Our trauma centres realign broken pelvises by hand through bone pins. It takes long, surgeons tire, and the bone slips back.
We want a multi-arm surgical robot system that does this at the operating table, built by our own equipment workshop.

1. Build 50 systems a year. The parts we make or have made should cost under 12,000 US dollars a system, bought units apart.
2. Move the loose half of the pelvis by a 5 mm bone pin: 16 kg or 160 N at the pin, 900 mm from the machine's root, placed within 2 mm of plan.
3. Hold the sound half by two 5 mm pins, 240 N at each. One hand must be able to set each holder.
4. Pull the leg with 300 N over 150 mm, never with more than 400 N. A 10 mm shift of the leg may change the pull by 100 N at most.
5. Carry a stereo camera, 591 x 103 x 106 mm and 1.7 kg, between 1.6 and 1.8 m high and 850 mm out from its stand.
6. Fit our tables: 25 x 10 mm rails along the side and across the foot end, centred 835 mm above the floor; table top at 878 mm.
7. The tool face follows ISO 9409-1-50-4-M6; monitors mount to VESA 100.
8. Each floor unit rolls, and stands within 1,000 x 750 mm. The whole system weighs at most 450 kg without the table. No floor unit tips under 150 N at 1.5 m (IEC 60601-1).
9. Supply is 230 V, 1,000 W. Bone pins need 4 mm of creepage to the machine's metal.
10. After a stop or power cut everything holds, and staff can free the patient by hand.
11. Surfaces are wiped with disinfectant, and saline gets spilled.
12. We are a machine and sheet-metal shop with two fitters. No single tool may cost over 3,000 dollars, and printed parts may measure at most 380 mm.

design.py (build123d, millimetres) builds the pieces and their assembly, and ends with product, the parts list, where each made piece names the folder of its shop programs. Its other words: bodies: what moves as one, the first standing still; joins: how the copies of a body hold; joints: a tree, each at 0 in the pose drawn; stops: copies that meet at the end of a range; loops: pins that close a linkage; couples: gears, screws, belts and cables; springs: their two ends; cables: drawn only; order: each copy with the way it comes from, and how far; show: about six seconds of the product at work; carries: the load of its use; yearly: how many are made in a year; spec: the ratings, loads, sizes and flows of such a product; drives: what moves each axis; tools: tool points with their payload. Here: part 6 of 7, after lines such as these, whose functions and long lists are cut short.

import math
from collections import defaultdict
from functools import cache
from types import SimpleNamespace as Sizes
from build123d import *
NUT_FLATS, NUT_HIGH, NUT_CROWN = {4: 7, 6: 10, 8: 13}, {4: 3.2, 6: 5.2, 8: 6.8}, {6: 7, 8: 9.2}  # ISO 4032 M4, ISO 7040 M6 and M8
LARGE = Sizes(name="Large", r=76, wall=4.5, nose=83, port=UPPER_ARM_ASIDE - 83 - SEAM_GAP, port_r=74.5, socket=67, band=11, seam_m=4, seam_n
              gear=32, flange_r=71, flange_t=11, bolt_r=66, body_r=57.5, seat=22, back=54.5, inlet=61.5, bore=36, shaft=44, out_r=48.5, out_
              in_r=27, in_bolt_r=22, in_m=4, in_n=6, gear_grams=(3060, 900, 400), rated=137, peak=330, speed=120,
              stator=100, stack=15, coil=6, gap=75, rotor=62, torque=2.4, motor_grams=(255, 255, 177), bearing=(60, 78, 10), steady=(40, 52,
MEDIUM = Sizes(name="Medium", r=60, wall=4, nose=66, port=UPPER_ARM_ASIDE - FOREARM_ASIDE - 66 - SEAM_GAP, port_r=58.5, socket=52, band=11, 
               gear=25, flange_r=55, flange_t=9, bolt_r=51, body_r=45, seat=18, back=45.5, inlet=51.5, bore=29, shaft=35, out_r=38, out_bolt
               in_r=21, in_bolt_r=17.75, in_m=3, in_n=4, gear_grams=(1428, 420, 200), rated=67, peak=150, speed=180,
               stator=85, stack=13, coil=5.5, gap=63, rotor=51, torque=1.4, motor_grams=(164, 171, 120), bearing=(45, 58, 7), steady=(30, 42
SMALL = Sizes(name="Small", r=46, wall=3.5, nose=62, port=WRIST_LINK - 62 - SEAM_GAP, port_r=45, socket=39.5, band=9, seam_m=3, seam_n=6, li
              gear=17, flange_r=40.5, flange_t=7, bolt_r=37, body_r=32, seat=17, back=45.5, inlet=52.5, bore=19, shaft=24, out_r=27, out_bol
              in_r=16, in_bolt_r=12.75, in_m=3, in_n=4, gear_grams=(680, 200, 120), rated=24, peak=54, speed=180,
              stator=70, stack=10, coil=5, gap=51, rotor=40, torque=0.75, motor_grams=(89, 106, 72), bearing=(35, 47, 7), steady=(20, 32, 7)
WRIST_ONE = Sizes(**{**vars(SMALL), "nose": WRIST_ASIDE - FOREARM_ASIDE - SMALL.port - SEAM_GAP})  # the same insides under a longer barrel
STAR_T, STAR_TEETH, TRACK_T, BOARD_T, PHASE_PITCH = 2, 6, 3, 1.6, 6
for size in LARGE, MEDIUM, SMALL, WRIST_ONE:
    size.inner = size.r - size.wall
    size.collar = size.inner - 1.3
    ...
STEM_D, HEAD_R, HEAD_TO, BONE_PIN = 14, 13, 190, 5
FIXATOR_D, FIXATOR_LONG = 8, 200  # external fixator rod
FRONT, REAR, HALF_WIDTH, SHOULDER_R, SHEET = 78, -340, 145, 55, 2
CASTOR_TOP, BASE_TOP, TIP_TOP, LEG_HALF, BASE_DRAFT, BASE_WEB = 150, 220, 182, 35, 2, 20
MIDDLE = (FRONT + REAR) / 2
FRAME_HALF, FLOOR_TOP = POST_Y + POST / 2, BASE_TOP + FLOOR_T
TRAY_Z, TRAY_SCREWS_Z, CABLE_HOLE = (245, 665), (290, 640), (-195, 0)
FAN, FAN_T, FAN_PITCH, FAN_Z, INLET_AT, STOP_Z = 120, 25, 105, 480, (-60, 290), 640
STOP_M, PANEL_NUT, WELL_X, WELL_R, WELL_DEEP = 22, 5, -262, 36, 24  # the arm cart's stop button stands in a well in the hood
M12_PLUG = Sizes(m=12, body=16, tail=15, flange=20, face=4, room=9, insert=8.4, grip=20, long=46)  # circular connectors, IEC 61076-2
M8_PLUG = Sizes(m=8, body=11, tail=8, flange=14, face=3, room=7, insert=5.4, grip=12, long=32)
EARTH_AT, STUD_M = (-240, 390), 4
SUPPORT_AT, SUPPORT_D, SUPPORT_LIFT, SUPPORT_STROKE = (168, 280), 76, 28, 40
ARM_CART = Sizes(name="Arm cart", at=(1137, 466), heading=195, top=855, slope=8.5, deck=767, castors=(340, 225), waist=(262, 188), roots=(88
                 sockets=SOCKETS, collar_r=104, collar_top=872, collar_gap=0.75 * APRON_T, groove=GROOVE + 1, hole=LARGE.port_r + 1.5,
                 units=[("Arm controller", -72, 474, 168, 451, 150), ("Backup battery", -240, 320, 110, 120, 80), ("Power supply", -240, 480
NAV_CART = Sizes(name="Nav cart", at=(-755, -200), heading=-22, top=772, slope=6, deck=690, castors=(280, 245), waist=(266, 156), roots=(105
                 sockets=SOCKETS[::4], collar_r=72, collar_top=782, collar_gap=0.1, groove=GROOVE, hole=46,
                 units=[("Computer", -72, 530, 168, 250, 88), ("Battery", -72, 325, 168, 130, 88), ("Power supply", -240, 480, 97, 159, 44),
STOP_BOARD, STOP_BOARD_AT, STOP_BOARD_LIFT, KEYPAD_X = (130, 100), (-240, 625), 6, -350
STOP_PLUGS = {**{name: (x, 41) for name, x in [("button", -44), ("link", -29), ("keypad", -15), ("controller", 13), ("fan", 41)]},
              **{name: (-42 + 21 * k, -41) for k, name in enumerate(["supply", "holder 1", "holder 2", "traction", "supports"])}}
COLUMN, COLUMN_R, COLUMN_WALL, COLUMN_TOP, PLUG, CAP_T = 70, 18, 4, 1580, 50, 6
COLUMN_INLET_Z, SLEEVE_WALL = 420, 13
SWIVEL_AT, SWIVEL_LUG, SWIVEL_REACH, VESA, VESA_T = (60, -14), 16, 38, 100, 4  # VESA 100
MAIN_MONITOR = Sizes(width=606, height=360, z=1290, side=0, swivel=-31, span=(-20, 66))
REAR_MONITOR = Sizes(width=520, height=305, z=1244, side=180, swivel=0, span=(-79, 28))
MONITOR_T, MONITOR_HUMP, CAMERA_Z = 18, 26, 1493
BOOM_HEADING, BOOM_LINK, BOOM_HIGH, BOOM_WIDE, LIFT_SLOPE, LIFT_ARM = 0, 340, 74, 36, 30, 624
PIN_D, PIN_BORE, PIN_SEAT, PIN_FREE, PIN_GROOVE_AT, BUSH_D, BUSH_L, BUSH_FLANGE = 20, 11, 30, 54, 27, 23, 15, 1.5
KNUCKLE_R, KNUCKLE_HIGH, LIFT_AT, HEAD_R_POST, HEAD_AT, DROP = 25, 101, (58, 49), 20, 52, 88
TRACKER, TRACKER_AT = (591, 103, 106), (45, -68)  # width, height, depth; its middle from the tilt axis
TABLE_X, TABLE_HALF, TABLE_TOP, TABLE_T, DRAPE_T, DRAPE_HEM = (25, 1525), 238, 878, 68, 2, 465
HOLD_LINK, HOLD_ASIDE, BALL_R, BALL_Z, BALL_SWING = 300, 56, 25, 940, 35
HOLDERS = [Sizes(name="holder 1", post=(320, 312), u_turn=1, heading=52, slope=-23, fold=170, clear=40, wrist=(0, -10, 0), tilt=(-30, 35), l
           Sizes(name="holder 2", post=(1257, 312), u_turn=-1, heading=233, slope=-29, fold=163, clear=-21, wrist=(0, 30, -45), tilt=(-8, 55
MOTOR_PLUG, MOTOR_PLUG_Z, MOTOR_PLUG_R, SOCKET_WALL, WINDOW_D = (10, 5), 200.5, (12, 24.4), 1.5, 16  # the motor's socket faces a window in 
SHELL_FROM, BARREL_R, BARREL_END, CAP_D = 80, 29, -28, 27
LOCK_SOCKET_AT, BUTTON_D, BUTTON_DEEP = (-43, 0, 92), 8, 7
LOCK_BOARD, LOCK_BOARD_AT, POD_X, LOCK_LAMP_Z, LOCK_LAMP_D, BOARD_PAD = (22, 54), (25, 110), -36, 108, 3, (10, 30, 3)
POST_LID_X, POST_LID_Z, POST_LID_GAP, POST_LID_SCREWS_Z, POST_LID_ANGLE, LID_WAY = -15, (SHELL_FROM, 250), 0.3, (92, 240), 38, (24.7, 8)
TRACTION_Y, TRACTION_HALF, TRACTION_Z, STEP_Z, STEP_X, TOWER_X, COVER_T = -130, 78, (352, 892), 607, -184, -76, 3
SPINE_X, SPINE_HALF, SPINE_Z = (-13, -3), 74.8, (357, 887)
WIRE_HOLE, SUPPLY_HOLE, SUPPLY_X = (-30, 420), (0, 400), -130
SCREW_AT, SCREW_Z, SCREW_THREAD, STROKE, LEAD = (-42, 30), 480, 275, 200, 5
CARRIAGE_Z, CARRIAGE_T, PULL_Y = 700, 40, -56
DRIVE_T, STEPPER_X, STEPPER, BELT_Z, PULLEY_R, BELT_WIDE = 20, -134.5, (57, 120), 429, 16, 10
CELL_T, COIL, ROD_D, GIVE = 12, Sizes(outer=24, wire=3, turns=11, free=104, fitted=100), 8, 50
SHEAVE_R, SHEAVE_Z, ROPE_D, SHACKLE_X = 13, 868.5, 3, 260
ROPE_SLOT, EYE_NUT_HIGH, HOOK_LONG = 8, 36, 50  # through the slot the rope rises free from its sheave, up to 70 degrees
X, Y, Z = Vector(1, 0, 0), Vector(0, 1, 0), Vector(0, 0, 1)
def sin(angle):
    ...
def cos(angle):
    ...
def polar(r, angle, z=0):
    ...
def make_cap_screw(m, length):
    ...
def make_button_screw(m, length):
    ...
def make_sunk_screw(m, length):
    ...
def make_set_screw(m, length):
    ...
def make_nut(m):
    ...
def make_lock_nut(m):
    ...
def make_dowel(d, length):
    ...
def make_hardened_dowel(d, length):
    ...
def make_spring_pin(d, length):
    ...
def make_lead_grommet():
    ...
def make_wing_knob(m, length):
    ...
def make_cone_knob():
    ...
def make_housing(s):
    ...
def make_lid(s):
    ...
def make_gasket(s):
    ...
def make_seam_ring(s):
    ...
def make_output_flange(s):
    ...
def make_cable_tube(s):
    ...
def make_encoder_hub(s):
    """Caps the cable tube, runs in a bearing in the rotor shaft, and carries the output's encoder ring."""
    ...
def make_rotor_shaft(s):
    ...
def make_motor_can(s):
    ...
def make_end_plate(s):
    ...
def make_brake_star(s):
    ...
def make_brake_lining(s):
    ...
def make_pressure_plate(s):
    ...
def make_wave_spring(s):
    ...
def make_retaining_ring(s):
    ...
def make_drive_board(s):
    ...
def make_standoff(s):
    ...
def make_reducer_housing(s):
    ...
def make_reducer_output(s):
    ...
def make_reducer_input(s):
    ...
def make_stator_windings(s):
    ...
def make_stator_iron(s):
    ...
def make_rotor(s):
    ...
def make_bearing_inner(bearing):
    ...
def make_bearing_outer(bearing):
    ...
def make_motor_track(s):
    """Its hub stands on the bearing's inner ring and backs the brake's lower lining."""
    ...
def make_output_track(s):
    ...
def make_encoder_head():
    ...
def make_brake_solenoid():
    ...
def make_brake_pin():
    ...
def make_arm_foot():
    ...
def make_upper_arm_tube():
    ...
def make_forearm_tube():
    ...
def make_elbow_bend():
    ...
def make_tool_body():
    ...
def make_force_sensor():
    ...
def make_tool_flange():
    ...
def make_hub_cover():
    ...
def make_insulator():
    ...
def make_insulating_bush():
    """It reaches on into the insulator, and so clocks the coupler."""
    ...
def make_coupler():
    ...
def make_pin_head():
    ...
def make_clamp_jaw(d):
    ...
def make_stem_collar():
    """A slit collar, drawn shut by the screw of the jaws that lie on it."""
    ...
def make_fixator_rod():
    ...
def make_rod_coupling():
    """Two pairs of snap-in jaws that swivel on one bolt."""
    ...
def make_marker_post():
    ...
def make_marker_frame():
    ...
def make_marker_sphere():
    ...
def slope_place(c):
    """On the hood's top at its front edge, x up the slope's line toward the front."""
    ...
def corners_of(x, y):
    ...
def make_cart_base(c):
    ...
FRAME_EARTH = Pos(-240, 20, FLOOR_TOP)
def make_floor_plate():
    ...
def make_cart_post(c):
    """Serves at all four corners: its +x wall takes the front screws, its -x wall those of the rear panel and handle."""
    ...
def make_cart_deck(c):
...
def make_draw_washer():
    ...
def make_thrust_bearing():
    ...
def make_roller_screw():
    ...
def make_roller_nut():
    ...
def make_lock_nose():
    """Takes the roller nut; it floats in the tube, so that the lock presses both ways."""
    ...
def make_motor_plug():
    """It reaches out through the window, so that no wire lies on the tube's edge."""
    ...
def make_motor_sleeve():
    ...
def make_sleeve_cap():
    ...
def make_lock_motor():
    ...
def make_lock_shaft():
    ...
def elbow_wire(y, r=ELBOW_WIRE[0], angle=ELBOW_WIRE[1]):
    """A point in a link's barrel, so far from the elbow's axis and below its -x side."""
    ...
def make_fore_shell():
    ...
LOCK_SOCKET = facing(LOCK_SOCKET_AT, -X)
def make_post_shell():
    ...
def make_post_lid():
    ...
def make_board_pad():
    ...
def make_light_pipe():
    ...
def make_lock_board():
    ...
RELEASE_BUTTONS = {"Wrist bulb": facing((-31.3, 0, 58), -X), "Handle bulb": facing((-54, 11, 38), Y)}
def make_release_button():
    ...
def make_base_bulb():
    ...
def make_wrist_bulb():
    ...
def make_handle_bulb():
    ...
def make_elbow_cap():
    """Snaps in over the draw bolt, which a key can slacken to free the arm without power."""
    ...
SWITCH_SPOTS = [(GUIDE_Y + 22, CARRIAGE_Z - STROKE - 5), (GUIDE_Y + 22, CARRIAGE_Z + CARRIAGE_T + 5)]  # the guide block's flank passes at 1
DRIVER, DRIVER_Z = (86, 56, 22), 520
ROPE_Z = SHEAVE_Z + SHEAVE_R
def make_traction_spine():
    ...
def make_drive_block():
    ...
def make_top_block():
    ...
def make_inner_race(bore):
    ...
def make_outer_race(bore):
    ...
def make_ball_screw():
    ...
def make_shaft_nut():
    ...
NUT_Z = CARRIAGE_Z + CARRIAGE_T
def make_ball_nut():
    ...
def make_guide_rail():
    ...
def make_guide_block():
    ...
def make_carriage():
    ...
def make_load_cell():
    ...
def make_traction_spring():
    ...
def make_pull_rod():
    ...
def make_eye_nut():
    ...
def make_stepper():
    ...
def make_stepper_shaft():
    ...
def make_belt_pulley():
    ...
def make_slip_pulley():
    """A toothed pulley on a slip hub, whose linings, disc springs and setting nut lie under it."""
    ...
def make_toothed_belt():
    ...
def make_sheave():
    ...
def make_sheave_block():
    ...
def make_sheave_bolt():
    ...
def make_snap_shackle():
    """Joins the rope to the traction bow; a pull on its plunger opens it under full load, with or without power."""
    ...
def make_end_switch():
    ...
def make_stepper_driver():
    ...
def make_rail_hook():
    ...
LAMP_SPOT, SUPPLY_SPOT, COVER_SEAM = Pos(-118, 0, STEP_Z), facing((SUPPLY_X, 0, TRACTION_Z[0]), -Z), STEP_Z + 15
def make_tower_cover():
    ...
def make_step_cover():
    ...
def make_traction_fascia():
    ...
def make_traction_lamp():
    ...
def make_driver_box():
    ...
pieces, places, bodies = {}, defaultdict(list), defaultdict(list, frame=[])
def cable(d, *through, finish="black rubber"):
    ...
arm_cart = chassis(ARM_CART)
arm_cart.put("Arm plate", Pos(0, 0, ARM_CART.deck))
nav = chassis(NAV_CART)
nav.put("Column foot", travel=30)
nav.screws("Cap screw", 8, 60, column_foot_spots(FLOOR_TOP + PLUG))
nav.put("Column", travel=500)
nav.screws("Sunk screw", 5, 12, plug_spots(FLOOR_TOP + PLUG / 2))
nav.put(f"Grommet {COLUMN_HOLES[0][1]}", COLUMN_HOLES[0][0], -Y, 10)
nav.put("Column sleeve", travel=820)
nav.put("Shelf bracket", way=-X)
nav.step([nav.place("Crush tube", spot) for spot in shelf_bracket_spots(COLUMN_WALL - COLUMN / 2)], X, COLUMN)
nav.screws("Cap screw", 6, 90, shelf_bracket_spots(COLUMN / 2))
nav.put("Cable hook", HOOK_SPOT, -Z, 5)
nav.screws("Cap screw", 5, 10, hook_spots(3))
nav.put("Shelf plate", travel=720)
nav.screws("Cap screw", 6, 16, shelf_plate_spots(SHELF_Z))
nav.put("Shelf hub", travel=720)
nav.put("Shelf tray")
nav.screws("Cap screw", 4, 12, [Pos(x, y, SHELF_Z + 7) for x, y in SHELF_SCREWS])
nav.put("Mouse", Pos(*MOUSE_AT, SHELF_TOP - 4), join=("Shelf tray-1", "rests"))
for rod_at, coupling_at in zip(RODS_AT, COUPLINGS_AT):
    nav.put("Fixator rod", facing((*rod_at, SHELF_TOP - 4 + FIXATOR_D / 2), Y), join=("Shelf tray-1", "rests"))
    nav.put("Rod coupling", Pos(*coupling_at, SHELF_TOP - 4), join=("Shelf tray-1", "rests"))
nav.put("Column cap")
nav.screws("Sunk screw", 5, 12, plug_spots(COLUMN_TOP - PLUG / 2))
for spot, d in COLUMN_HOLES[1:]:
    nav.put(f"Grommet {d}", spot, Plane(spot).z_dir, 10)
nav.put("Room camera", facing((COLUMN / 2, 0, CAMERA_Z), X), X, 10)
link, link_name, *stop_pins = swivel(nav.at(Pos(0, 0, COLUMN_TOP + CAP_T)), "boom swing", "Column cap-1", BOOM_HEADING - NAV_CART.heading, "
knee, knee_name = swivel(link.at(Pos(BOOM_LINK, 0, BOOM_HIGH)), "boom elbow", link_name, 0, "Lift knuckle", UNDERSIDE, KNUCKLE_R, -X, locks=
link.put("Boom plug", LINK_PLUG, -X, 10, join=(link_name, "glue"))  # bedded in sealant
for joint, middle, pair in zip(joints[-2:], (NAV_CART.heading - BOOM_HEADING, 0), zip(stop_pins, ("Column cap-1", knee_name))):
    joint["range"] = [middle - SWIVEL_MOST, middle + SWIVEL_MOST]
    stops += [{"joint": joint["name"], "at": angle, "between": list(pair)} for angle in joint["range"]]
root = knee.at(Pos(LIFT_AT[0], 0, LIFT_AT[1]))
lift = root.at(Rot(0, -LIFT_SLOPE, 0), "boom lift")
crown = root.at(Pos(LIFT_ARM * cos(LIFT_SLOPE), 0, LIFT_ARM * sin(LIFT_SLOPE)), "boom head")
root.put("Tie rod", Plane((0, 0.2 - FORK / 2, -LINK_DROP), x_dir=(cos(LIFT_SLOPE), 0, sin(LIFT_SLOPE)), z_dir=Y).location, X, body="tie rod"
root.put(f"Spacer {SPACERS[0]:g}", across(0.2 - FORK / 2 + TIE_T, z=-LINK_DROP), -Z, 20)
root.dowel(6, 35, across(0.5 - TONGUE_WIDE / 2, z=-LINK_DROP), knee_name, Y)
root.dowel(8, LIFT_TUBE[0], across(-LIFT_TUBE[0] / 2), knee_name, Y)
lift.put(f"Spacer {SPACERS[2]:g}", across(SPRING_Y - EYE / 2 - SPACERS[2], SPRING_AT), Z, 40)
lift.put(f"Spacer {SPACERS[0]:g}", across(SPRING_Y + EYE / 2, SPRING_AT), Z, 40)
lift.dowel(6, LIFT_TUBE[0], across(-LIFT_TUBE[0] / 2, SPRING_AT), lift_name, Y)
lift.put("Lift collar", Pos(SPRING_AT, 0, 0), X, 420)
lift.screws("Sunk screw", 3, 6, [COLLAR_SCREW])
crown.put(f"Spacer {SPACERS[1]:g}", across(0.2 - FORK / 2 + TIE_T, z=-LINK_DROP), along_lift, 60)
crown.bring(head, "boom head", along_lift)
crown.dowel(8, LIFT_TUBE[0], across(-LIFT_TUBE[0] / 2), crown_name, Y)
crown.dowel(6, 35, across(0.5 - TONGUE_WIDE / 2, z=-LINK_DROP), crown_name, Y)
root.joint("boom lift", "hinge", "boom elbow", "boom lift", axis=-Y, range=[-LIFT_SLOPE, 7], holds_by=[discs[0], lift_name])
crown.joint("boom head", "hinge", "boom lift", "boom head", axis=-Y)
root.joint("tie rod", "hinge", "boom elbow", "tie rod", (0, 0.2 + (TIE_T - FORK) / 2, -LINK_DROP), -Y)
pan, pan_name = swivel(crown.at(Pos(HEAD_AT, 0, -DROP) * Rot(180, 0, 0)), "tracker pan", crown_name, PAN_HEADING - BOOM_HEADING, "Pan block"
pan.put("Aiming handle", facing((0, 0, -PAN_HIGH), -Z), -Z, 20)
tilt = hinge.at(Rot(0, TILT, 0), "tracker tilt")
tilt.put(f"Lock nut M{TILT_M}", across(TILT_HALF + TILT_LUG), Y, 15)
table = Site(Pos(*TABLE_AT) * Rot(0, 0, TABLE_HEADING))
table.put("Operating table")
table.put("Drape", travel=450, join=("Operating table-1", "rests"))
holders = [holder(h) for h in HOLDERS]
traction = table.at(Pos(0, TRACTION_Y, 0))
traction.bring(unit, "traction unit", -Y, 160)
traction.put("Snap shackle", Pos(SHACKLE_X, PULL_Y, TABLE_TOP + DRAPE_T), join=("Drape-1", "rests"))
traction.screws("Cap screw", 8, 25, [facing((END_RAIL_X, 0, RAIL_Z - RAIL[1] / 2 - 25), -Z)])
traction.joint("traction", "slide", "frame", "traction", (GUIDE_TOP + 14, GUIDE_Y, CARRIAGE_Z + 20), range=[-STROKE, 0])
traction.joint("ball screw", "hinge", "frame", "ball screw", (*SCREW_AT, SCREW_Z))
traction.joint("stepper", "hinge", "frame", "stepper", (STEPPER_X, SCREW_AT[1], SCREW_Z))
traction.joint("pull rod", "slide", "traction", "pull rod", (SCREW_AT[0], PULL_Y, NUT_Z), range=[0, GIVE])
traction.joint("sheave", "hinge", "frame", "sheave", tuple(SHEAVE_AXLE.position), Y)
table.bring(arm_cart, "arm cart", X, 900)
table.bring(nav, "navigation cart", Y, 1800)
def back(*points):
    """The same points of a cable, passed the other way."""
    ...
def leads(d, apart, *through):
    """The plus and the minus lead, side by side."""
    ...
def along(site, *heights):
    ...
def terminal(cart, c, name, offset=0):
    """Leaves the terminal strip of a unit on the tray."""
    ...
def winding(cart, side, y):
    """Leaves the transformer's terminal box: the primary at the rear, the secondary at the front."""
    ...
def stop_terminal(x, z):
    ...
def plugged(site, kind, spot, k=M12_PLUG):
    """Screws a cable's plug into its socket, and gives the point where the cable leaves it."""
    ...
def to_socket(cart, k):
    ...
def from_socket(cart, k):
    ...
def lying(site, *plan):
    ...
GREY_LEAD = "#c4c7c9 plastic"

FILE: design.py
for cart, c in (arm_cart, ARM_CART), (nav, NAV_CART):
    y, z = INLET_AT
    for core, colour in (-6, "brown plastic"), (6, "blue plastic"):
        cable(3, cart.via(REAR_X + 24, y + core, z, way=X), cart.via(-280, y + core, 365, way=Z), *back(winding(cart, 0, core)), finish=colour)
    tags = {cover: cart.at(earth_stud(c, cover)).via(-18, 0, SHEET + 1, way=Z) for cover in ("hood", "front panel", "rear panel")}
    for start in ([cart.via(REAR_X + 24, y, z + 14, way=X)], [tags["rear panel"]], [tags["hood"], cart.via(-275, -100, 520)], [tags["front panel"], cart.via(50, -75, 590), cart.via(-120, -110, 560), cart.via(-255, -50, 490)],
                  [cart.at(FRAME_EARTH).via(-18, 0, 1, way=Z)]):
        cable(3, *start, cart.via(EARTH_AT[0] - 18, 30, EARTH_AT[1], way=Y), cart.via(EARTH_AT[0] - 18, FRAME_HALF - 1, EARTH_AT[1], way=Y), finish="#9ab83a plastic")
    cable(6, winding(cart, 1, 15), cart.via(-150, -60, 470, way=Z), cart.via(-240, -10, 535), *back(terminal(cart, c, "Power supply", -25)))
    cart.put("Mains plug", on_rear(y, z - 13), -X, 30, join=(f"Mains inlet-{1 if c is ARM_CART else 2}", "press"))
    cart.put("Wall plug", Pos(REAR_X - 360, y - 40, 0))
    cable(8, cart.via(REAR_X - 45, y, z - 13, way=-X), cart.via(REAR_X - 150, y - 25, 120), cart.via(REAR_X - 335, y - 40, 15, way=-X))

cable(8, winding(arm_cart, 1, -15), arm_cart.via(-115, -90, 530, way=Z), *back(terminal(arm_cart, ARM_CART, "Arm controller", -30)))
cable(4, terminal(arm_cart, ARM_CART, "Power supply", 15), arm_cart.via(-222, 10, 460, way=-Z), *back(terminal(arm_cart, ARM_CART, "Backup battery", 20)))
cable(4, terminal(arm_cart, ARM_CART, "Backup battery", -35), arm_cart.via(-277, 5, 460, way=Z), *back(stop_terminal(*STOP_PLUGS["supply"])))
cable(4, arm_cart.at(STOP_WELL).via(0, 0, -WELL_DEEP - 40, way=-Z), arm_cart.via(-225, 20, 690), *back(stop_terminal(*STOP_PLUGS["button"])))
cable(4, stop_terminal(*STOP_PLUGS["controller"]), arm_cart.via(-180, -30, 670), *back(terminal(arm_cart, ARM_CART, "Arm controller", -60)))
leads(1.5, Z * 2, stop_terminal(*STOP_PLUGS["fan"]), arm_cart.via(REAR_X + SHEET + FAN_T, 40, FAN_Z + 57, way=-X))
cable(2, stop_terminal(*STOP_PLUGS["keypad"]), arm_cart.via(-262, 40, 700, way=Z), arm_cart.at(slope_place(ARM_CART)).via(KEYPAD_X, 40, 0, way=Z))
for k, (x, y) in enumerate(corners_of(*SUPPORT_AT)):
    hole = Vector(*CABLE_HOLE) + polar(5, 45 + 90 * k)
    cable(4, stop_terminal(*STOP_PLUGS["supports"]), arm_cart.via(hole.X, hole.Y, 440, way=-Z), *[arm_cart.via(hole.X, hole.Y, z, way=-Z) for z in (FLOOR_TOP + 20, BASE_TOP - 30)],
          arm_cart.via(MIDDLE + x * 0.55, y * 0.22, CASTOR_TOP - 25), arm_cart.via(MIDDLE + x, y - math.copysign(SUPPORT_D / 2, y), CASTOR_TOP - 25, way=Y * math.copysign(1, y)))

for source, offset, sink, at in [("Power supply", 25, "Battery", -60), ("Battery", -40, "Computer", -65), ("Battery", -20, "Network switch", -30), ("Computer", -50, "Network switch", -10)]:
    start, end = terminal(nav, NAV_CART, source, offset), terminal(nav, NAV_CART, sink, at)
    cable(4, start, ["frame", (start[1] + end[1]) / 2 + nav.way(-Y) * 55], *back(end))
leads(1.5, Z * 2, terminal(nav, NAV_CART, "Power supply", 10), nav.via(REAR_X + SHEET + FAN_T, 40, FAN_Z + 57, way=-X))


def up_column(source, offset, x, z):
    inlet = COLUMN_INLET_Z + z
    return [terminal(nav, NAV_CART, source, offset), nav.via(-35 + x, -75, inlet + 65), nav.via(x, -COLUMN / 2 - 10, inlet, way=Y), nav.via(x, -COLUMN / 2 + 6, inlet, way=Y),
            nav.via(x, -13 - z, inlet + 40, way=Z), nav.via(x, -13 - z, 1050, way=Z)]


for m, name, offset, x in (MAIN_MONITOR, "main monitor", -35, 4.5), (REAR_MONITOR, "rear monitor", -20, -4.5):
    seat = nav.at(monitor_seat(m))
    cable(6, *up_column("Computer", offset, x, -4), seat.via(8, 0, -101, way=Z), seat.via(COLUMN / 2 - 6, 0, -80, way=X), seat.via(COLUMN / 2 + 4, 0, -80, way=X),
          seat.at(Pos(*SWIVEL_AT) * Rot(0, 0, m.swivel), name).via(MONITOR_BACK, 15, -92, way=X))
cable(3, *up_column("Computer", -5, 4, 4), nav.via(16, 0, CAMERA_Z - 15, way=Z), nav.via(COLUMN / 2 - COLUMN_WALL, 0, CAMERA_Z, way=X))
cable(4, *up_column("Network switch", 30, -4, 4), *along(nav, COLUMN_TOP - PLUG), *along(link, PIN_FREE - 6), link.via(12, 0, PIN_FREE + 6, way=X), link.via(45, 0, PIN_FREE + 5, way=X),
      link.via(BOOM_LINK - 80, 0, 45), link.via(BOOM_LINK - 14, 0, 10, way=X), link.via(BOOM_LINK, 0, 24, way=Z), *along(knee, LIFT_AT[1]), knee.via(12, 0, LIFT_AT[1] + 12, way=X),
      root.via(-12, 0, 12, way=X), lift.via(50, 0, 18, way=X), lift.via(LIFT_ARM - 70, 0, 14, way=X), crown.via(4, 0, 10, way=X), crown.via(HEAD_AT - 12, 0, 10, way=X), crown.via(HEAD_AT, 0, -2, way=-Z),
      pan.via(0, 0, -PIN_FREE - 6, way=-Z), pan.via(12, 0, -PIN_FREE - 18, way=X), pan.via(HEAD_R_POST, 0, -PIN_FREE - 18, way=X), tilt.via(TRACKER_AT[0] - TRACKER[2] / 2, 30, TRACKER_AT[1], way=X))

for d, k, apart, start, end in [(8, 0, 0, [terminal(nav, NAV_CART, "Network switch", 10)], [terminal(arm_cart, ARM_CART, "Arm controller", -45), arm_cart.via(-215, -70, 590, way=-Z)]),
                                (5, 4, 12, [nav.via(REAR_X + 40, 0, STOP_Z, way=X)], [stop_terminal(*STOP_PLUGS["link"])])]:
    for cart, points in (nav, start), (arm_cart, end):
        cable(4, *points, *to_socket(cart, k))
    cable(d, *from_socket(nav, k), *lying(nav, (REAR_X - 175 - apart, 190), (-470 - apart, 325 + apart), (-250, 420 + apart)), *lying(table, (700, 560 + apart), (1700, 560 + apart)),
          *lying(arm_cart, (-340, -440 - apart), (REAR_X - 290 - apart, -320), (REAR_X - 290 - apart, -60)), *back(*from_socket(arm_cart, k)))


def to_table(k, plug):
    """Wires a socket of the arm cart to the stop board, and leads its cable along the floor behind the table."""
    cable(4, stop_terminal(*STOP_PLUGS[plug]), arm_cart.via(-290, 5 + 8 * k, 500, way=-Z), *to_socket(arm_cart, k))
    return [*from_socket(arm_cart, k), *lying(arm_cart, (REAR_X - 290 + 15 * k, -40), (REAR_X - 290 + 15 * k, -320), (-340, -440 + 15 * k)), *lying(table, (1700, 560 - 20 * k))]


def to_elbow(link, y):
    """The release button's lead, a flat flexible pair 1.3 wide: up a link's channel, through its barrel, and into the gap round the clutch ring."""
    return [link.via(-23.9, y, z, way=Z) for z in (POST_LID_Z[1] - 10, HOLD_LINK - 17)] + [link.via(*elbow_wire(along), way=-Y) for along in (-7, -23)] + [link.via(*elbow_wire(-HOLD_ASIDE / 2, 25, 12))]


for k, (h, limb) in enumerate(zip(HOLDERS, holders), 1):
    (x, z), post, fore, top = LOCK_BOARD_AT, limb.post, limb.fore, LOCK_BOARD_AT[1] + LOCK_BOARD[1] / 2
    cable(5, *to_table(k, h.name), *lying(table, (1560, 440 - 10 * k)), table.via(1450 + 10 * k, 350, 150, way=Z), table.via(1450 + 10 * k, 350, 500, way=Z),  # up behind the table's column
          table.via(h.post[0] + 110, h.post[1] + 70, 700), table.via(h.post[0] + 10, h.post[1] + 70, BALL_Z - 80, way=Z),
          post.via(-100, 0, 55, way=Z), *back(plugged(post, "Lock", LOCK_SOCKET, M8_PLUG)), finish=GREY_LEAD)
    cable(3, post.at(LOCK_SOCKET).via(0, 0, -M8_PLUG.tail, way=-Z), post.via(-x - BOARD_T, 0, LOCK_SOCKET_AT[2], way=X))
    ribbon = [post.via(-x - BOARD_T - 2, -3, top - 6, way=Z), *[post.via(-23.8, -1, height, way=Z) for height in (top + 16, MOTOR_PLUG_Z - MOTOR_PLUG[1] / 2)]]
    leads(1.2, post.way(Y) * 4, *ribbon)
    cable(1, *ribbon, finish=GREY_LEAD)  # the Hall counter's three cores, flat
    button = [fore.at(RELEASE_BUTTONS[h.cover]).via(0, 0, -BUTTON_DEEP, way=-Z), fore.via(-48, 0, 40, way=X), fore.via(-31, 0, 40, way=X), fore.via(-27, 0, 46, way=Z), fore.via(-25, 0, 62, way=Z)] if h.cover == "Handle bulb" else [fore.via(-25, 0, 62, way=Z)]
    loop = [(25.6, angle) for angle in range(-10, -180, -15)] + [(24.1, -182)] + [(22.6, angle) for angle in range(-175, h.slope - 100, 15)]  # it rolls round the clutch ring as the elbow folds
    slack = [post.via(*elbow_wire(-HOLD_ASIDE / 2, *at)) for at in loop]
    leads(0.3, post.way(Y), post.via(-x - BOARD_T / 2, 6.5, top, way=Z), *[post.via(-23, 6.5, height, way=Z) for height in (top + 16, MOTOR_PLUG_Z + 10)],
          *to_elbow(post, 2.4), *slack, *back(*button, fore.via(-23.9, 0, SHELL_FROM - 4, way=Z), *to_elbow(fore, 0)))

cable(5, *to_table(3, "traction"), *lying(table, (330, 540)), table.via(170, 520, 80), table.via(100, 380, 215), table.via(30, 240, 230), table.via(-90, -50, 245), *back(plugged(traction, "Traction", SUPPLY_SPOT)))
cable(4, traction.at(SUPPLY_SPOT).via(0, 0, -M12_PLUG.tail, way=-Z), *[traction.via(x, *SUPPLY_HOLE, way=X) for x in (SUPPLY_X + 40, SPINE_X[1])],
      traction.via(14, 10, SUPPLY_HOLE[1] + 25, way=Z), traction.via(14, 10, DRIVER_Z - DRIVER[1] / 2, way=Z))


def from_driver(k):
    y, z = WIRE_HOLE[0] + 4 * cos(72 * k), WIRE_HOLE[1] + 4 * sin(72 * k)
    return [traction.via(8, -34 + 4 * k, DRIVER_Z - DRIVER[1] / 2, way=-Z), traction.via(SPINE_X[1] + 3, y, z, way=-X), traction.via(SPINE_X[0] - 3, y, z, way=-X)]


askew = traction.way(X + Y + Z)
cable(4, *from_driver(0), traction.via(-100, -30, 480), traction.via(STEPPER_X, -14, SCREW_Z + 76, way=Z), traction.via(STEPPER_X, SCREW_AT[1] - STEPPER[0] / 2, SCREW_Z + 90, way=Y))
leads(1.2, askew, *from_driver(1), traction.via(-85, -25, 500, way=Z), traction.via(-112, -8, 585, way=Z), traction.via(*tuple(LAMP_SPOT.position - Z * COVER_T), way=Z))
cable(2, *from_driver(2), traction.via(-66, -50, 440, way=Z), traction.via(-66, -56, 560, way=Z), traction.via(-65, PULL_Y, CARRIAGE_Z - 16, way=Z, body="traction"),
      traction.via(SCREW_AT[0] - 13, PULL_Y, CARRIAGE_Z - CELL_T / 2, way=X, body="traction"))
for k, (y, z) in enumerate(SWITCH_SPOTS):
    x = SPINE_X[0] - 2
    leads(1.2, askew, *from_driver(3 + k), traction.via(-22, -10, 445 + 3 * k), *[traction.via(x, -6 - 2 * k, height, way=Z) for height in (470, z - 13)], traction.via(x, y - 3, z - 4, way=Z))
cable(ROPE_D, traction.via(SCREW_AT[0], PULL_Y, NUT_Z + NUT_CROWN[ROD_D] + EYE_NUT_HIGH, way=Z, body="pull rod"), traction.via(SCREW_AT[0], PULL_Y, SHEAVE_Z, way=Z), traction.via(SCREW_AT[0] + SHEAVE_R, PULL_Y, ROPE_Z, way=X),
      traction.via(SHACKLE_X - 23, PULL_Y, TABLE_TOP + DRAPE_T + 4, way=X), finish="white plastic")  # braided polyethylene, spliced at both ends


def copies(piece, shape):
    return [place * shape for place in places[piece]]


if __name__ == "__main__":
    assembly = Compound(children=[
        *copies("Arm cart base", make_cart_base(ARM_CART)),  # Arm cart base
        *copies("Castor hub", make_castor_hub()),  # Castor hub
        *copies("Castor body", make_castor_body()),  # Castor body
        *copies("Castor wheels", make_castor_wheels()),  # Castor wheels
        *copies("Support case", make_support_case()),  # Support case
        *copies("Support ram", make_support_ram()),  # Support ram
        *copies("Floor plate", make_floor_plate()),  # Floor plate
        *copies("Arm cart post", make_cart_post(ARM_CART)),  # Arm cart post
        *copies("Arm cart deck", make_cart_deck(ARM_CART)),  # Arm cart deck
        *copies("Earth tag", make_earth_tag()),  # Earth tag
        *copies("Cap screw M4x8", make_cap_screw(4, 8)),  # Cap screw M4x8
        *copies("Cap screw M8x25", make_cap_screw(8, 25)),  # Cap screw M8x25
        *copies("Arm plate", make_arm_plate()),  # Arm plate
        *copies("Dowel 8x24", make_dowel(8, 24)),  # Dowel 8x24
        *copies("Arm foot", make_arm_foot()),  # Arm foot
        *copies("Cap screw M8x45", make_cap_screw(8, 45)),  # Cap screw M8x45
        *copies("Arm cart tray", make_cart_tray(ARM_CART)),  # Arm cart tray
        *copies("Arm controller", make_arm_controller()),  # Arm controller
        *copies("Cap screw M4x6", make_cap_screw(4, 6)),  # Cap screw M4x6
        *copies("Transformer", make_transformer()),  # Transformer
        *copies("Cap screw M6x12", make_cap_screw(6, 12)),  # Cap screw M6x12
        *copies("Backup battery", make_backup_battery()),  # Backup battery
        *copies("Power supply", make_power_supply()),  # Power supply
        *copies("Board spacer", make_board_spacer()),  # Board spacer
        *copies("Stop board", make_stop_board()),  # Stop board
        *copies("Cap screw M3x12", make_cap_screw(3, 12)),  # Cap screw M3x12
        *copies("Button screw M5x10", make_button_screw(5, 10)),  # Button screw M5x10
        *copies("Arm cart front arch", make_cart_front_arch(ARM_CART)),  # Arm cart front arch
        *copies("Arm cart front panel", make_cart_front_panel(ARM_CART)),  # Arm cart front panel
        *copies("Earth stud", make_earth_stud()),  # Earth stud
        *copies("Nut M4", make_nut(4)),  # Nut M4
        *copies("Button screw M4x35", make_button_screw(4, 35)),  # Button screw M4x35
        *copies("Arm cart hood", make_cart_hood(ARM_CART)),  # Arm cart hood
        *copies("Arm cart rear arch", make_cart_rear_arch(ARM_CART)),  # Arm cart rear arch
        *copies("Arm cart rear panel", make_cart_rear_panel(ARM_CART)),  # Arm cart rear panel
        *copies("Fan", make_fan()),  # Fan
        *copies("Button screw M4x10", make_button_screw(4, 10)),  # Button screw M4x10
        *copies("Mains inlet", make_mains_inlet()),  # Mains inlet
        *copies("Network socket", make_m12_socket()),  # Network socket
        *copies("Socket nut", make_socket_nut()),  # Socket nut
        *copies("Holder socket", make_m12_socket()),  # Holder socket
        *copies("Traction socket", make_m12_socket()),  # Traction socket
        *copies("Link socket", make_m12_socket()),  # Link socket
        *copies("Button screw M4x20", make_button_screw(4, 20)),  # Button screw M4x20
        *copies("Handle block", make_handle_block()),  # Handle block
        *copies("Handle", make_handle()),  # Handle
        *copies("Handle plug", make_handle_plug()),  # Handle plug
        *copies("Cap screw M5x80", make_cap_screw(5, 80)),  # Cap screw M5x80
        *copies("Arm cart left band", make_cart_left_band(ARM_CART)),  # Arm cart left band
        *copies("Arm cart right band", make_cart_right_band(ARM_CART)),  # Arm cart right band
        *copies("Arm cart collar", make_cart_collar(ARM_CART)),  # Arm cart collar
        *copies("Arm cart rear collar", make_cart_rear_collar(ARM_CART)),  # Arm cart rear collar
        *copies("Heat insert", make_heat_insert()),  # Heat insert
        *copies("Cap screw M4x30", make_cap_screw(4, 30)),  # Cap screw M4x30
        *copies("Foot apron", make_foot_apron()),  # Foot apron
        *copies("Foot seal", make_foot_seal()),  # Foot seal
        *copies("Front hood seal", make_hood_seal(FRONT)),  # Front hood seal
        *copies("Rear hood seal", make_hood_seal(REAR)),  # Rear hood seal
        *copies("Sunk screw M4x25", make_sunk_screw(4, 25)),  # Sunk screw M4x25
        *copies("Keypad", make_keypad()),  # Keypad
        *copies("Stop well", make_stop_well()),  # Stop well
        *copies("Stop button", make_stop_button()),  # Stop button
        *copies("Button nut", make_button_nut()),  # Button nut
        *copies("Large housing", make_housing(LARGE)),  # Large housing
        *copies("Large reducer housing", make_reducer_housing(LARGE)),  # Large reducer housing
        *copies("Large reducer output", make_reducer_output(LARGE)),  # Large reducer output
        *copies("Large reducer input", make_reducer_input(LARGE)),  # Large reducer input
        *copies("Cap screw M5x20", make_cap_screw(5, 20)),  # Cap screw M5x20
        *copies("Large motor can", make_motor_can(LARGE)),  # Large motor can
        *copies("Sunk screw M3x8", make_sunk_screw(3, 8)),  # Sunk screw M3x8
        *copies("Large rotor shaft", make_rotor_shaft(LARGE)),  # Large rotor shaft
        *copies("Large stator iron", make_stator_iron(LARGE)),  # Large stator iron
        *copies("Large stator windings", make_stator_windings(LARGE)),  # Large stator windings
        *copies("Large rotor", make_rotor(LARGE)),  # Large rotor
        *copies("Large end plate", make_end_plate(LARGE)),  # Large end plate
        *copies("Lead grommet", make_lead_grommet()),  # Lead grommet
        *copies("Large bearing outer", make_bearing_outer(LARGE.bearing)),  # Large bearing outer
        *copies("Large bearing inner", make_bearing_inner(LARGE.bearing)),  # Large bearing inner
        *copies("Large motor track", make_motor_track(LARGE)),  # Large motor track
        *copies("Large brake lining", make_brake_lining(LARGE)),  # Large brake lining
        *copies("Large brake star", make_brake_star(LARGE)),  # Large brake star
        *copies("Large pressure plate", make_pressure_plate(LARGE)),  # Large pressure plate
        *copies("Large wave spring", make_wave_spring(LARGE)),  # Large wave spring
        *copies("Large retaining ring", make_retaining_ring(LARGE)),  # Large retaining ring
        *copies("Large output flange", make_output_flange(LARGE)),  # Large output flange
        *copies("Cap screw M5x12", make_cap_screw(5, 12)),  # Cap screw M5x12
        *copies("Large cable tube", make_cable_tube(LARGE)),  # Large cable tube
        *copies("Large encoder hub", make_encoder_hub(LARGE)),  # Large encoder hub
        *copies("Large steady inner", make_bearing_inner(LARGE.steady)),  # Large steady inner
        *copies("Large steady outer", make_bearing_outer(LARGE.steady)),  # Large steady outer
        *copies("Large output track", make_output_track(LARGE)),  # Large output track
        *copies("Encoder head", make_encoder_head()),  # Encoder head
        *copies("Brake solenoid", make_brake_solenoid()),  # Brake solenoid
        *copies("Brake pin", make_brake_pin()),  # Brake pin
        *copies("Cap screw M3x6", make_cap_screw(3, 6)),  # Cap screw M3x6

        *copies("Large standoff", make_standoff(LARGE)),  # Large standoff
        *copies("Large drive board", make_drive_board(LARGE)),  # Large drive board
        *copies("Large gasket", make_gasket(LARGE)),  # Large gasket
        *copies("Large lid", make_lid(LARGE)),  # Large lid
        *copies("Sunk screw M4x12", make_sunk_screw(4, 12)),  # Sunk screw M4x12
        *copies("Large seam ring", make_seam_ring(LARGE)),  # Large seam ring
        *copies("Upper arm tube", make_upper_arm_tube()),  # Upper arm tube
        *copies("Medium housing", make_housing(MEDIUM)),  # Medium housing
        *copies("Medium reducer housing", make_reducer_housing(MEDIUM)),  # Medium reducer housing
        *copies("Medium reducer output", make_reducer_output(MEDIUM)),  # Medium reducer output
        *copies("Medium reducer input", make_reducer_input(MEDIUM)),  # Medium reducer input
        *copies("Cap screw M4x16", make_cap_screw(4, 16)),  # Cap screw M4x16
        *copies("Medium motor can", make_motor_can(MEDIUM)),  # Medium motor can
        *copies("Medium rotor shaft", make_rotor_shaft(MEDIUM)),  # Medium rotor shaft
        *copies("Cap screw M3x8", make_cap_screw(3, 8)),  # Cap screw M3x8
        *copies("Medium stator iron", make_stator_iron(MEDIUM)),  # Medium stator iron
        *copies("Medium stator windings", make_stator_windings(MEDIUM)),  # Medium stator windings
        *copies("Medium rotor", make_rotor(MEDIUM)),  # Medium rotor
        *copies("Medium end plate", make_end_plate(MEDIUM)),  # Medium end plate
        *copies("Medium bearing outer", make_bearing_outer(MEDIUM.bearing)),  # Medium bearing outer
        *copies("Medium bearing inner", make_bearing_inner(MEDIUM.bearing)),  # Medium bearing inner
        *copies("Medium motor track", make_motor_track(MEDIUM)),  # Medium motor track
        *copies("Medium brake lining", make_brake_lining(MEDIUM)),  # Medium brake lining
        *copies("Medium brake star", make_brake_star(MEDIUM)),  # Medium brake star
        *copies("Medium pressure plate", make_pressure_plate(MEDIUM)),  # Medium pressure plate
        *copies("Medium wave spring", make_wave_spring(MEDIUM)),  # Medium wave spring
        *copies("Medium retaining ring", make_retaining_ring(MEDIUM)),  # Medium retaining ring
        *copies("Medium output flange", make_output_flange(MEDIUM)),  # Medium output flange
        *copies("Cap screw M4x12", make_cap_screw(4, 12)),  # Cap screw M4x12
        *copies("Medium cable tube", make_cable_tube(MEDIUM)),  # Medium cable tube
        *copies("Medium encoder hub", make_encoder_hub(MEDIUM)),  # Medium encoder hub
        *copies("Medium steady inner", make_bearing_inner(MEDIUM.steady)),  # Medium steady inner
        *copies("Medium steady outer", make_bearing_outer(MEDIUM.steady)),  # Medium steady outer
        *copies("Medium output track", make_output_track(MEDIUM)),  # Medium output track
        *copies("Medium standoff", make_standoff(MEDIUM)),  # Medium standoff
        *copies("Medium drive board", make_drive_board(MEDIUM)),  # Medium drive board
        *copies("Medium gasket", make_gasket(MEDIUM)),  # Medium gasket
        *copies("Medium lid", make_lid(MEDIUM)),  # Medium lid
        *copies("Medium seam ring", make_seam_ring(MEDIUM)),  # Medium seam ring
        *copies("Elbow bend", make_elbow_bend()),  # Elbow bend
        *copies("Forearm tube", make_forearm_tube()),  # Forearm tube
        *copies("Wrist one housing", make_housing(WRIST_ONE)),  # Wrist one housing
        *copies("Small reducer housing", make_reducer_housing(SMALL)),  # Small reducer housing
        *copies("Small reducer output", make_reducer_output(SMALL)),  # Small reducer output
        *copies("Small reducer input", make_reducer_input(SMALL)),  # Small reducer input
        *copies("Small motor can", make_motor_can(SMALL)),  # Small motor can
        *copies("Small rotor shaft", make_rotor_shaft(SMALL)),  # Small rotor shaft
        *copies("Small stator iron", make_stator_iron(SMALL)),  # Small stator iron
        *copies("Small stator windings", make_stator_windings(SMALL)),  # Small stator windings
        *copies("Small rotor", make_rotor(SMALL)),  # Small rotor
        *copies("Small end plate", make_end_plate(SMALL)),  # Small end plate
        *copies("Small bearing outer", make_bearing_outer(SMALL.bearing)),  # Small bearing outer
        *copies("Small bearing inner", make_bearing_inner(SMALL.bearing)),  # Small bearing inner
        *copies("Small motor track", make_motor_track(SMALL)),  # Small motor track
        *copies("Small brake lining", make_brake_lining(SMALL)),  # Small brake lining
        *copies("Small brake star", make_brake_star(SMALL)),  # Small brake star
        *copies("Small pressure plate", make_pressure_plate(SMALL)),  # Small pressure plate
        *copies("Small wave spring", make_wave_spring(SMALL)),  # Small wave spring
        *copies("Small retaining ring", make_retaining_ring(SMALL)),  # Small retaining ring
        *copies("Small output flange", make_output_flange(SMALL)),  # Small output flange
        *copies("Cap screw M3x10", make_cap_screw(3, 10)),  # Cap screw M3x10
        *copies("Small cable tube", make_cable_tube(SMALL)),  # Small cable tube
        *copies("Small encoder hub", make_encoder_hub(SMALL)),  # Small encoder hub
        *copies("Small steady inner", make_bearing_inner(SMALL.steady)),  # Small steady inner
        *copies("Small steady outer", make_bearing_outer(SMALL.steady)),  # Small steady outer
        *copies("Small output track", make_output_track(SMALL)),  # Small output track
        *copies("Small standoff", make_standoff(SMALL)),  # Small standoff
        *copies("Small drive board", make_drive_board(SMALL)),  # Small drive board
        *copies("Small gasket", make_gasket(SMALL)),  # Small gasket
        *copies("Wrist one lid", make_lid(WRIST_ONE)),  # Wrist one lid
        *copies("Small seam ring", make_seam_ring(SMALL)),  # Small seam ring
        *copies("Small housing", make_housing(SMALL)),  # Small housing
        *copies("Small lid", make_lid(SMALL)),  # Small lid
        *copies("Tool body", make_tool_body()),  # Tool body
        *copies("Hardened dowel 4x10", make_hardened_dowel(4, 10)),  # Hardened dowel 4x10
        *copies("Force sensor", make_force_sensor()),  # Force sensor
        *copies("Cap screw M4x10", make_cap_screw(4, 10)),  # Cap screw M4x10
        *copies("Tool flange", make_tool_flange()),  # Tool flange
        *copies("Hub cover", make_hub_cover()),  # Hub cover
        *copies("Dowel 6x10", make_dowel(6, 10)),  # Dowel 6x10
        *copies("Insulator", make_insulator()),  # Insulator
        *copies("Coupler", make_coupler()),  # Coupler
        *copies("Insulating bush", make_insulating_bush()),  # Insulating bush
        *copies("Cap screw M6x55", make_cap_screw(6, 55)),  # Cap screw M6x55
        *copies("Pin head", make_pin_head()),  # Pin head
        *copies("Cone knob", make_cone_knob()),  # Cone knob
        *copies("Stem collar", make_stem_collar()),  # Stem collar
        *copies("Rod jaw", make_clamp_jaw(FIXATOR_D)),  # Rod jaw
        *copies("Cap screw M6x35", make_cap_screw(6, 35)),  # Cap screw M6x35
        *copies("Pin jaw", make_clamp_jaw(BONE_PIN)),  # Pin jaw
        *copies("Wing knob M6x20", make_wing_knob(6, 20)),  # Wing knob M6x20
        *copies("Fixator rod", make_fixator_rod()),  # Fixator rod
        *copies("Rod coupling", make_rod_coupling()),  # Rod coupling
        *copies("Marker post", make_marker_post()),  # Marker post
        *copies("Spring pin 3x20", make_spring_pin(3, 20)),  # Spring pin 3x20
        *copies("Hardened dowel 3x10", make_hardened_dowel(3, 10)),  # Hardened dowel 3x10
        *copies("Marker frame", make_marker_frame()),  # Marker frame
        *copies("Marker sphere", make_marker_sphere()),  # Marker sphere
        *copies("Nav cart base", make_cart_base(NAV_CART)),  # Nav cart base
        *copies("Nav cart post", make_cart_post(NAV_CART)),  # Nav cart post
        *copies("Nav cart deck", make_cart_deck(NAV_CART)),  # Nav cart deck
        *copies("Column foot", make_column_foot()),  # Column foot
        *copies("Cap screw M8x60", make_cap_screw(8, 60)),  # Cap screw M8x60
        *copies("Column", make_column()),  # Column
        *copies("Sunk screw M5x12", make_sunk_screw(5, 12)),  # Sunk screw M5x12
        *copies("Grommet 24", make_grommet(24)),  # Grommet 24
        *copies("Nav cart tray", make_cart_tray(NAV_CART)),  # Nav cart tray
        *copies("Computer", make_computer()),  # Computer
        *copies("Battery", make_battery()),  # Battery
        *copies("Network switch", make_network_switch()),  # Network switch
        *copies("Nav cart front arch", make_cart_front_arch(NAV_CART)),  # Nav cart front arch
        *copies("Nav cart front panel", make_cart_front_panel(NAV_CART)),  # Nav cart front panel
        *copies("Nav cart hood", make_cart_hood(NAV_CART)),  # Nav cart hood
        *copies("Nav cart rear arch", make_cart_rear_arch(NAV_CART)),  # Nav cart rear arch
        *copies("Nav cart rear panel", make_cart_rear_panel(NAV_CART)),  # Nav cart rear panel
        *copies("Nav cart left band", make_cart_left_band(NAV_CART)),  # Nav cart left band
        *copies("Nav cart right band", make_cart_right_band(NAV_CART)),  # Nav cart right band
        *copies("Nav cart collar", make_cart_collar(NAV_CART)),  # Nav cart collar
        *copies("Nav cart rear collar", make_cart_rear_collar(NAV_CART)),  # Nav cart rear collar
        *copies("Sunk screw M4x20", make_sunk_screw(4, 20)),  # Sunk screw M4x20
        *copies("Column sleeve", make_column_sleeve()),  # Column sleeve
        *copies("Shelf bracket", make_shelf_bracket()),  # Shelf bracket
        *copies("Crush tube", make_crush_tube()),  # Crush tube
        *copies("Cap screw M6x90", make_cap_screw(6, 90)),  # Cap screw M6x90
        *copies("Cable hook", make_cable_hook()),  # Cable hook
        *copies("Cap screw M5x10", make_cap_screw(5, 10)),  # Cap screw M5x10
        *copies("Shelf plate", make_shelf_plate()),  # Shelf plate
        *copies("Cap screw M6x16", make_cap_screw(6, 16)),  # Cap screw M6x16
        *copies("Shelf hub", make_shelf_hub()),  # Shelf hub
        *copies("Shelf tray", make_shelf_tray()),  # Shelf tray
        *copies("Mouse", make_mouse()),  # Mouse
        *copies("Column cap", make_column_cap()),  # Column cap
        *copies("Grommet 14", make_grommet(14)),  # Grommet 14
        *copies("Room camera", make_room_camera()),  # Room camera
        *copies("Rivet nut", make_rivet_nut()),  # Rivet nut
        *copies("Monitor bracket", make_monitor_bracket()),  # Monitor bracket
        *copies("Cap screw M6x25", make_cap_screw(6, 25)),  # Cap screw M6x25
        *copies("Friction washer", make_friction_washer()),  # Friction washer
        *copies("Swivel block", make_swivel_block()),  # Swivel block
        *copies("Vesa plate", make_vesa_plate()),  # Vesa plate
        *copies("Main monitor", make_main_monitor()),  # Main monitor
        *copies("Main screen", make_main_screen()),  # Main screen
        *copies("Rear monitor", make_rear_monitor()),  # Rear monitor
        *copies("Rear screen", make_rear_screen()),  # Rear screen
        *copies("Swivel pin", make_swivel_pin()),  # Swivel pin
        *copies("Boom link", make_boom_link()),  # Boom link
        *copies("Plain sleeve", make_plain_sleeve()),  # Plain sleeve
        *copies("Flanged sleeve", make_flanged_sleeve()),  # Flanged sleeve
        *copies("Hardened dowel 5x16", make_hardened_dowel(5, 16)),  # Hardened dowel 5x16
        *copies("Set screw M6x12", make_set_screw(6, 12)),  # Set screw M6x12
        *copies("Set screw M4x12", make_set_screw(4, 12)),  # Set screw M4x12
        *copies("Lift knuckle", make_lift_knuckle()),  # Lift knuckle
        *copies("Boom plug", make_boom_plug()),  # Boom plug
        *copies("Tie rod", make_tie_rod()),  # Tie rod
        *copies("Spacer 7.6", make_spacer(7.6)),  # Spacer 7.6
        *copies("Spring rod", make_spring_rod()),  # Spring rod
        *copies("Spring tube", make_spring_tube()),  # Spring tube
        *copies("Hardened dowel 6x35", make_hardened_dowel(6, 35)),  # Hardened dowel 6x35
        *copies("Brake disc", make_brake_disc()),  # Brake disc
        *copies("Lift arm", make_lift_arm()),  # Lift arm
        *copies("Hardened dowel 8x45", make_hardened_dowel(8, 45)),  # Hardened dowel 8x45
        *copies("Spacer 21", make_spacer(21)),  # Spacer 21
        *copies("Hardened dowel 6x45", make_hardened_dowel(6, 45)),  # Hardened dowel 6x45
        *copies("Lift collar", make_lift_collar()),  # Lift collar
        *copies("Sunk screw M3x6", make_sunk_screw(3, 6)),  # Sunk screw M3x6
        *copies("Spacer 17.6", make_spacer(17.6)),  # Spacer 17.6
        *copies("Head knuckle", make_head_knuckle()),  # Head knuckle
        *copies("Pan block", make_pan_block()),  # Pan block
        *copies("Hardened dowel 4x36", make_hardened_dowel(4, 36)),  # Hardened dowel 4x36
        *copies("Aiming handle", make_aiming_handle()),  # Aiming handle
        *copies("Tilt washer", make_tilt_washer()),  # Tilt washer
        *copies("Tilt bracket", make_tilt_bracket()),  # Tilt bracket
        *copies("Tracker case", make_tracker_case()),  # Tracker case
        *copies("Tracker left window", make_tracker_left_window()),  # Tracker left window
        *copies("Tracker right window", make_tracker_right_window()),  # Tracker right window
        *copies("Tracker face", make_tracker_face()),  # Tracker face
        *copies("Tilt knob", make_tilt_knob()),  # Tilt knob
        *copies("Wide washer", make_wide_washer()),  # Wide washer
        *copies("Tilt spring", make_tilt_spring()),  # Tilt spring
        *copies("Cap screw M6x40", make_cap_screw(6, 40)),  # Cap screw M6x40
        *copies("Lock nut M6", make_lock_nut(6)),  # Lock nut M6
        *copies("Hardened dowel 4x20", make_hardened_dowel(4, 20)),  # Hardened dowel 4x20
        *copies("Operating table", make_operating_table()),  # Operating table
        *copies("Drape", make_drape()),  # Drape
        *copies("Rail clamp", make_rail_clamp()),  # Rail clamp
        *copies("U base", make_u_base()),  # U base
        *copies("Cap screw M8x35", make_cap_screw(8, 35)),  # Cap screw M8x35
        *copies("Wing knob M8x55", make_wing_knob(8, 55)),  # Wing knob M8x55
        *copies("Stop washer", make_stop_washer()),  # Stop washer
        *copies("Cap screw M8x16", make_cap_screw(8, 16)),  # Cap screw M8x16
        *copies("Post shell", make_post_shell()),  # Post shell
        *copies("Post lid", make_post_lid()),  # Post lid
        *copies("Board pad", make_board_pad()),  # Board pad
        *copies("Light pipe", make_light_pipe()),  # Light pipe
        *copies("Motor plug", make_motor_plug()),  # Motor plug
        *copies("Lock board", make_lock_board()),  # Lock board
        *copies("Lock socket", make_m8_socket()),  # Lock socket
        *copies("Holder tube", make_holder_tube()),  # Holder tube
        *copies("Hardened dowel 6x16", make_hardened_dowel(6, 16)),  # Hardened dowel 6x16
        *copies("Clutch seat", make_clutch_seat()),  # Clutch seat
        *copies("Short push rod", make_short_push_rod()),  # Short push rod
        *copies("Lock nose", make_lock_nose()),  # Lock nose
        *copies("Roller screw", make_roller_screw()),  # Roller screw
        *copies("Roller nut", make_roller_nut()),  # Roller nut
        *copies("Lock motor", make_lock_motor()),  # Lock motor
        *copies("Lock shaft", make_lock_shaft()),  # Lock shaft
        *copies("Set screw M3x10", make_set_screw(3, 10)),  # Set screw M3x10
        *copies("Motor sleeve", make_motor_sleeve()),  # Motor sleeve
        *copies("Sleeve cap", make_sleeve_cap()),  # Sleeve cap
        *copies("Drag spring", make_drag_spring()),  # Drag spring
        *copies("Wrist spring", make_wrist_spring()),  # Wrist spring
        *copies("Drag ring", make_drag_ring()),  # Drag ring
        *copies("Thrust bearing", make_thrust_bearing()),  # Thrust bearing
        *copies("Ball piston", make_ball_piston()),  # Ball piston
        *copies("Base ball", make_base_ball()),  # Base ball
        *copies("Ball socket", make_ball_socket()),  # Ball socket
        *copies("Base bulb", make_base_bulb()),  # Base bulb
        *copies("Set screw M5x8", make_set_screw(5, 8)),  # Set screw M5x8
        *copies("Fore shell", make_fore_shell()),  # Fore shell
        *copies("Long push rod", make_long_push_rod()),  # Long push rod
        *copies("Wrist ball", make_wrist_ball()),  # Wrist ball
        *copies("Wrist insulator", make_wrist_insulator()),  # Wrist insulator
        *copies("Wrist chuck", make_wrist_chuck()),  # Wrist chuck
        *copies("Chuck bush", make_chuck_bush()),  # Chuck bush
        *copies("Cap screw M4x40", make_cap_screw(4, 40)),  # Cap screw M4x40
        *copies("Wrist bulb", make_wrist_bulb()),  # Wrist bulb
        *copies("Release button", make_release_button()),  # Release button
        *copies("Clutch ring", make_clutch_ring()),  # Clutch ring
        *copies("Post wedge", make_post_wedge()),  # Post wedge
        *copies("Draw wedge", make_draw_wedge()),  # Draw wedge
        *copies("Elbow spring", make_elbow_spring()),  # Elbow spring
        *copies("Washer M8", make_draw_washer()),  # Washer M8
        *copies("Cap screw M8x100", make_cap_screw(8, 100)),  # Cap screw M8x100
        *copies("Lock nut M8", make_lock_nut(8)),  # Lock nut M8
        *copies("Elbow cap", make_elbow_cap()),  # Elbow cap
        *copies("Spring pin 8x30", make_spring_pin(8, 30)),  # Spring pin 8x30
        *copies("Pin grip", make_pin_grip()),  # Pin grip
        *copies("Set screw M5x12", make_set_screw(5, 12)),  # Set screw M5x12
        *copies("Handle bulb", make_handle_bulb()),  # Handle bulb
        *copies("Bone pin", make_bone_pin()),  # Bone pin
        *copies("Clamp knob", make_wing_knob(5, 16)),  # Clamp knob
        *copies("Traction spine", make_traction_spine()),  # Traction spine
        *copies("Rail hook", make_rail_hook()),  # Rail hook
        *copies("Guide rail", make_guide_rail()),  # Guide rail
        *copies("Guide block", make_guide_block()),  # Guide block
        *copies("End switch", make_end_switch()),  # End switch
        *copies("Button screw M3x20", make_button_screw(3, 20)),  # Button screw M3x20
        *copies("Carriage", make_carriage()),  # Carriage
        *copies("Ball screw", make_ball_screw()),  # Ball screw
        *copies("Ball nut", make_ball_nut()),  # Ball nut
        *copies("Cap screw M5x16", make_cap_screw(5, 16)),  # Cap screw M5x16
        *copies("Load cell", make_load_cell()),  # Load cell
        *copies("Traction spring", make_traction_spring()),  # Traction spring
        *copies("Pull rod", make_pull_rod()),  # Pull rod
        *copies("Eye nut", make_eye_nut()),  # Eye nut
        *copies("Drive block", make_drive_block()),  # Drive block
        *copies("Outer race 12", make_outer_race(12)),  # Outer race 12
        *copies("Inner race 12", make_inner_race(12)),  # Inner race 12
        *copies("Top block", make_top_block()),  # Top block
        *copies("Outer race 10", make_outer_race(10)),  # Outer race 10
        *copies("Inner race 10", make_inner_race(10)),  # Inner race 10
        *copies("Shaft nut", make_shaft_nut()),  # Shaft nut
        *copies("Stepper", make_stepper()),  # Stepper
        *copies("Stepper shaft", make_stepper_shaft()),  # Stepper shaft
        *copies("Cap screw M4x25", make_cap_screw(4, 25)),  # Cap screw M4x25
        *copies("Belt pulley", make_belt_pulley()),  # Belt pulley
        *copies("Set screw M4x6", make_set_screw(4, 6)),  # Set screw M4x6
        *copies("Slip pulley", make_slip_pulley()),  # Slip pulley
        *copies("Toothed belt", make_toothed_belt()),  # Toothed belt
        *copies("Sheave block", make_sheave_block()),  # Sheave block
        *copies("Sunk screw M5x20", make_sunk_screw(5, 20)),  # Sunk screw M5x20
        *copies("Sunk screw M5x16", make_sunk_screw(5, 16)),  # Sunk screw M5x16
        *copies("Sheave", make_sheave()),  # Sheave
        *copies("Sheave bolt", make_sheave_bolt()),  # Sheave bolt
        *copies("Stepper driver", make_stepper_driver()),  # Stepper driver
        *copies("Driver box", make_driver_box()),  # Driver box
        *copies("Tower cover", make_tower_cover()),  # Tower cover
        *copies("Step cover", make_step_cover()),  # Step cover
        *copies("Sunk screw M3x10", make_sunk_screw(3, 10)),  # Sunk screw M3x10
        *copies("Traction fascia", make_traction_fascia()),  # Traction fascia
        *copies("Traction lamp", make_traction_lamp()),  # Traction lamp
        *copies("Snap shackle", make_snap_shackle()),  # Snap shackle
        *copies("Mains plug", make_mains_plug()),  # Mains plug
        *copies("Wall plug", make_wall_plug()),  # Wall plug
        *copies("Network plug", make_m12_plug()),  # Network plug
        *copies("Link plug", make_m12_plug()),  # Link plug
        *copies("Holder plug", make_m12_plug()),  # Holder plug
        *copies("Lock plug", make_m8_plug()),  # Lock plug
        *copies("Traction plug", make_m12_plug()),  # Traction plug
    ])

ARM_AXES = "base", "shoulder", "elbow", "wrist 1", "wrist 2", "wrist 3"
product = {
    "name": "Pelvic fracture reduction robot system", "yearly": 50,
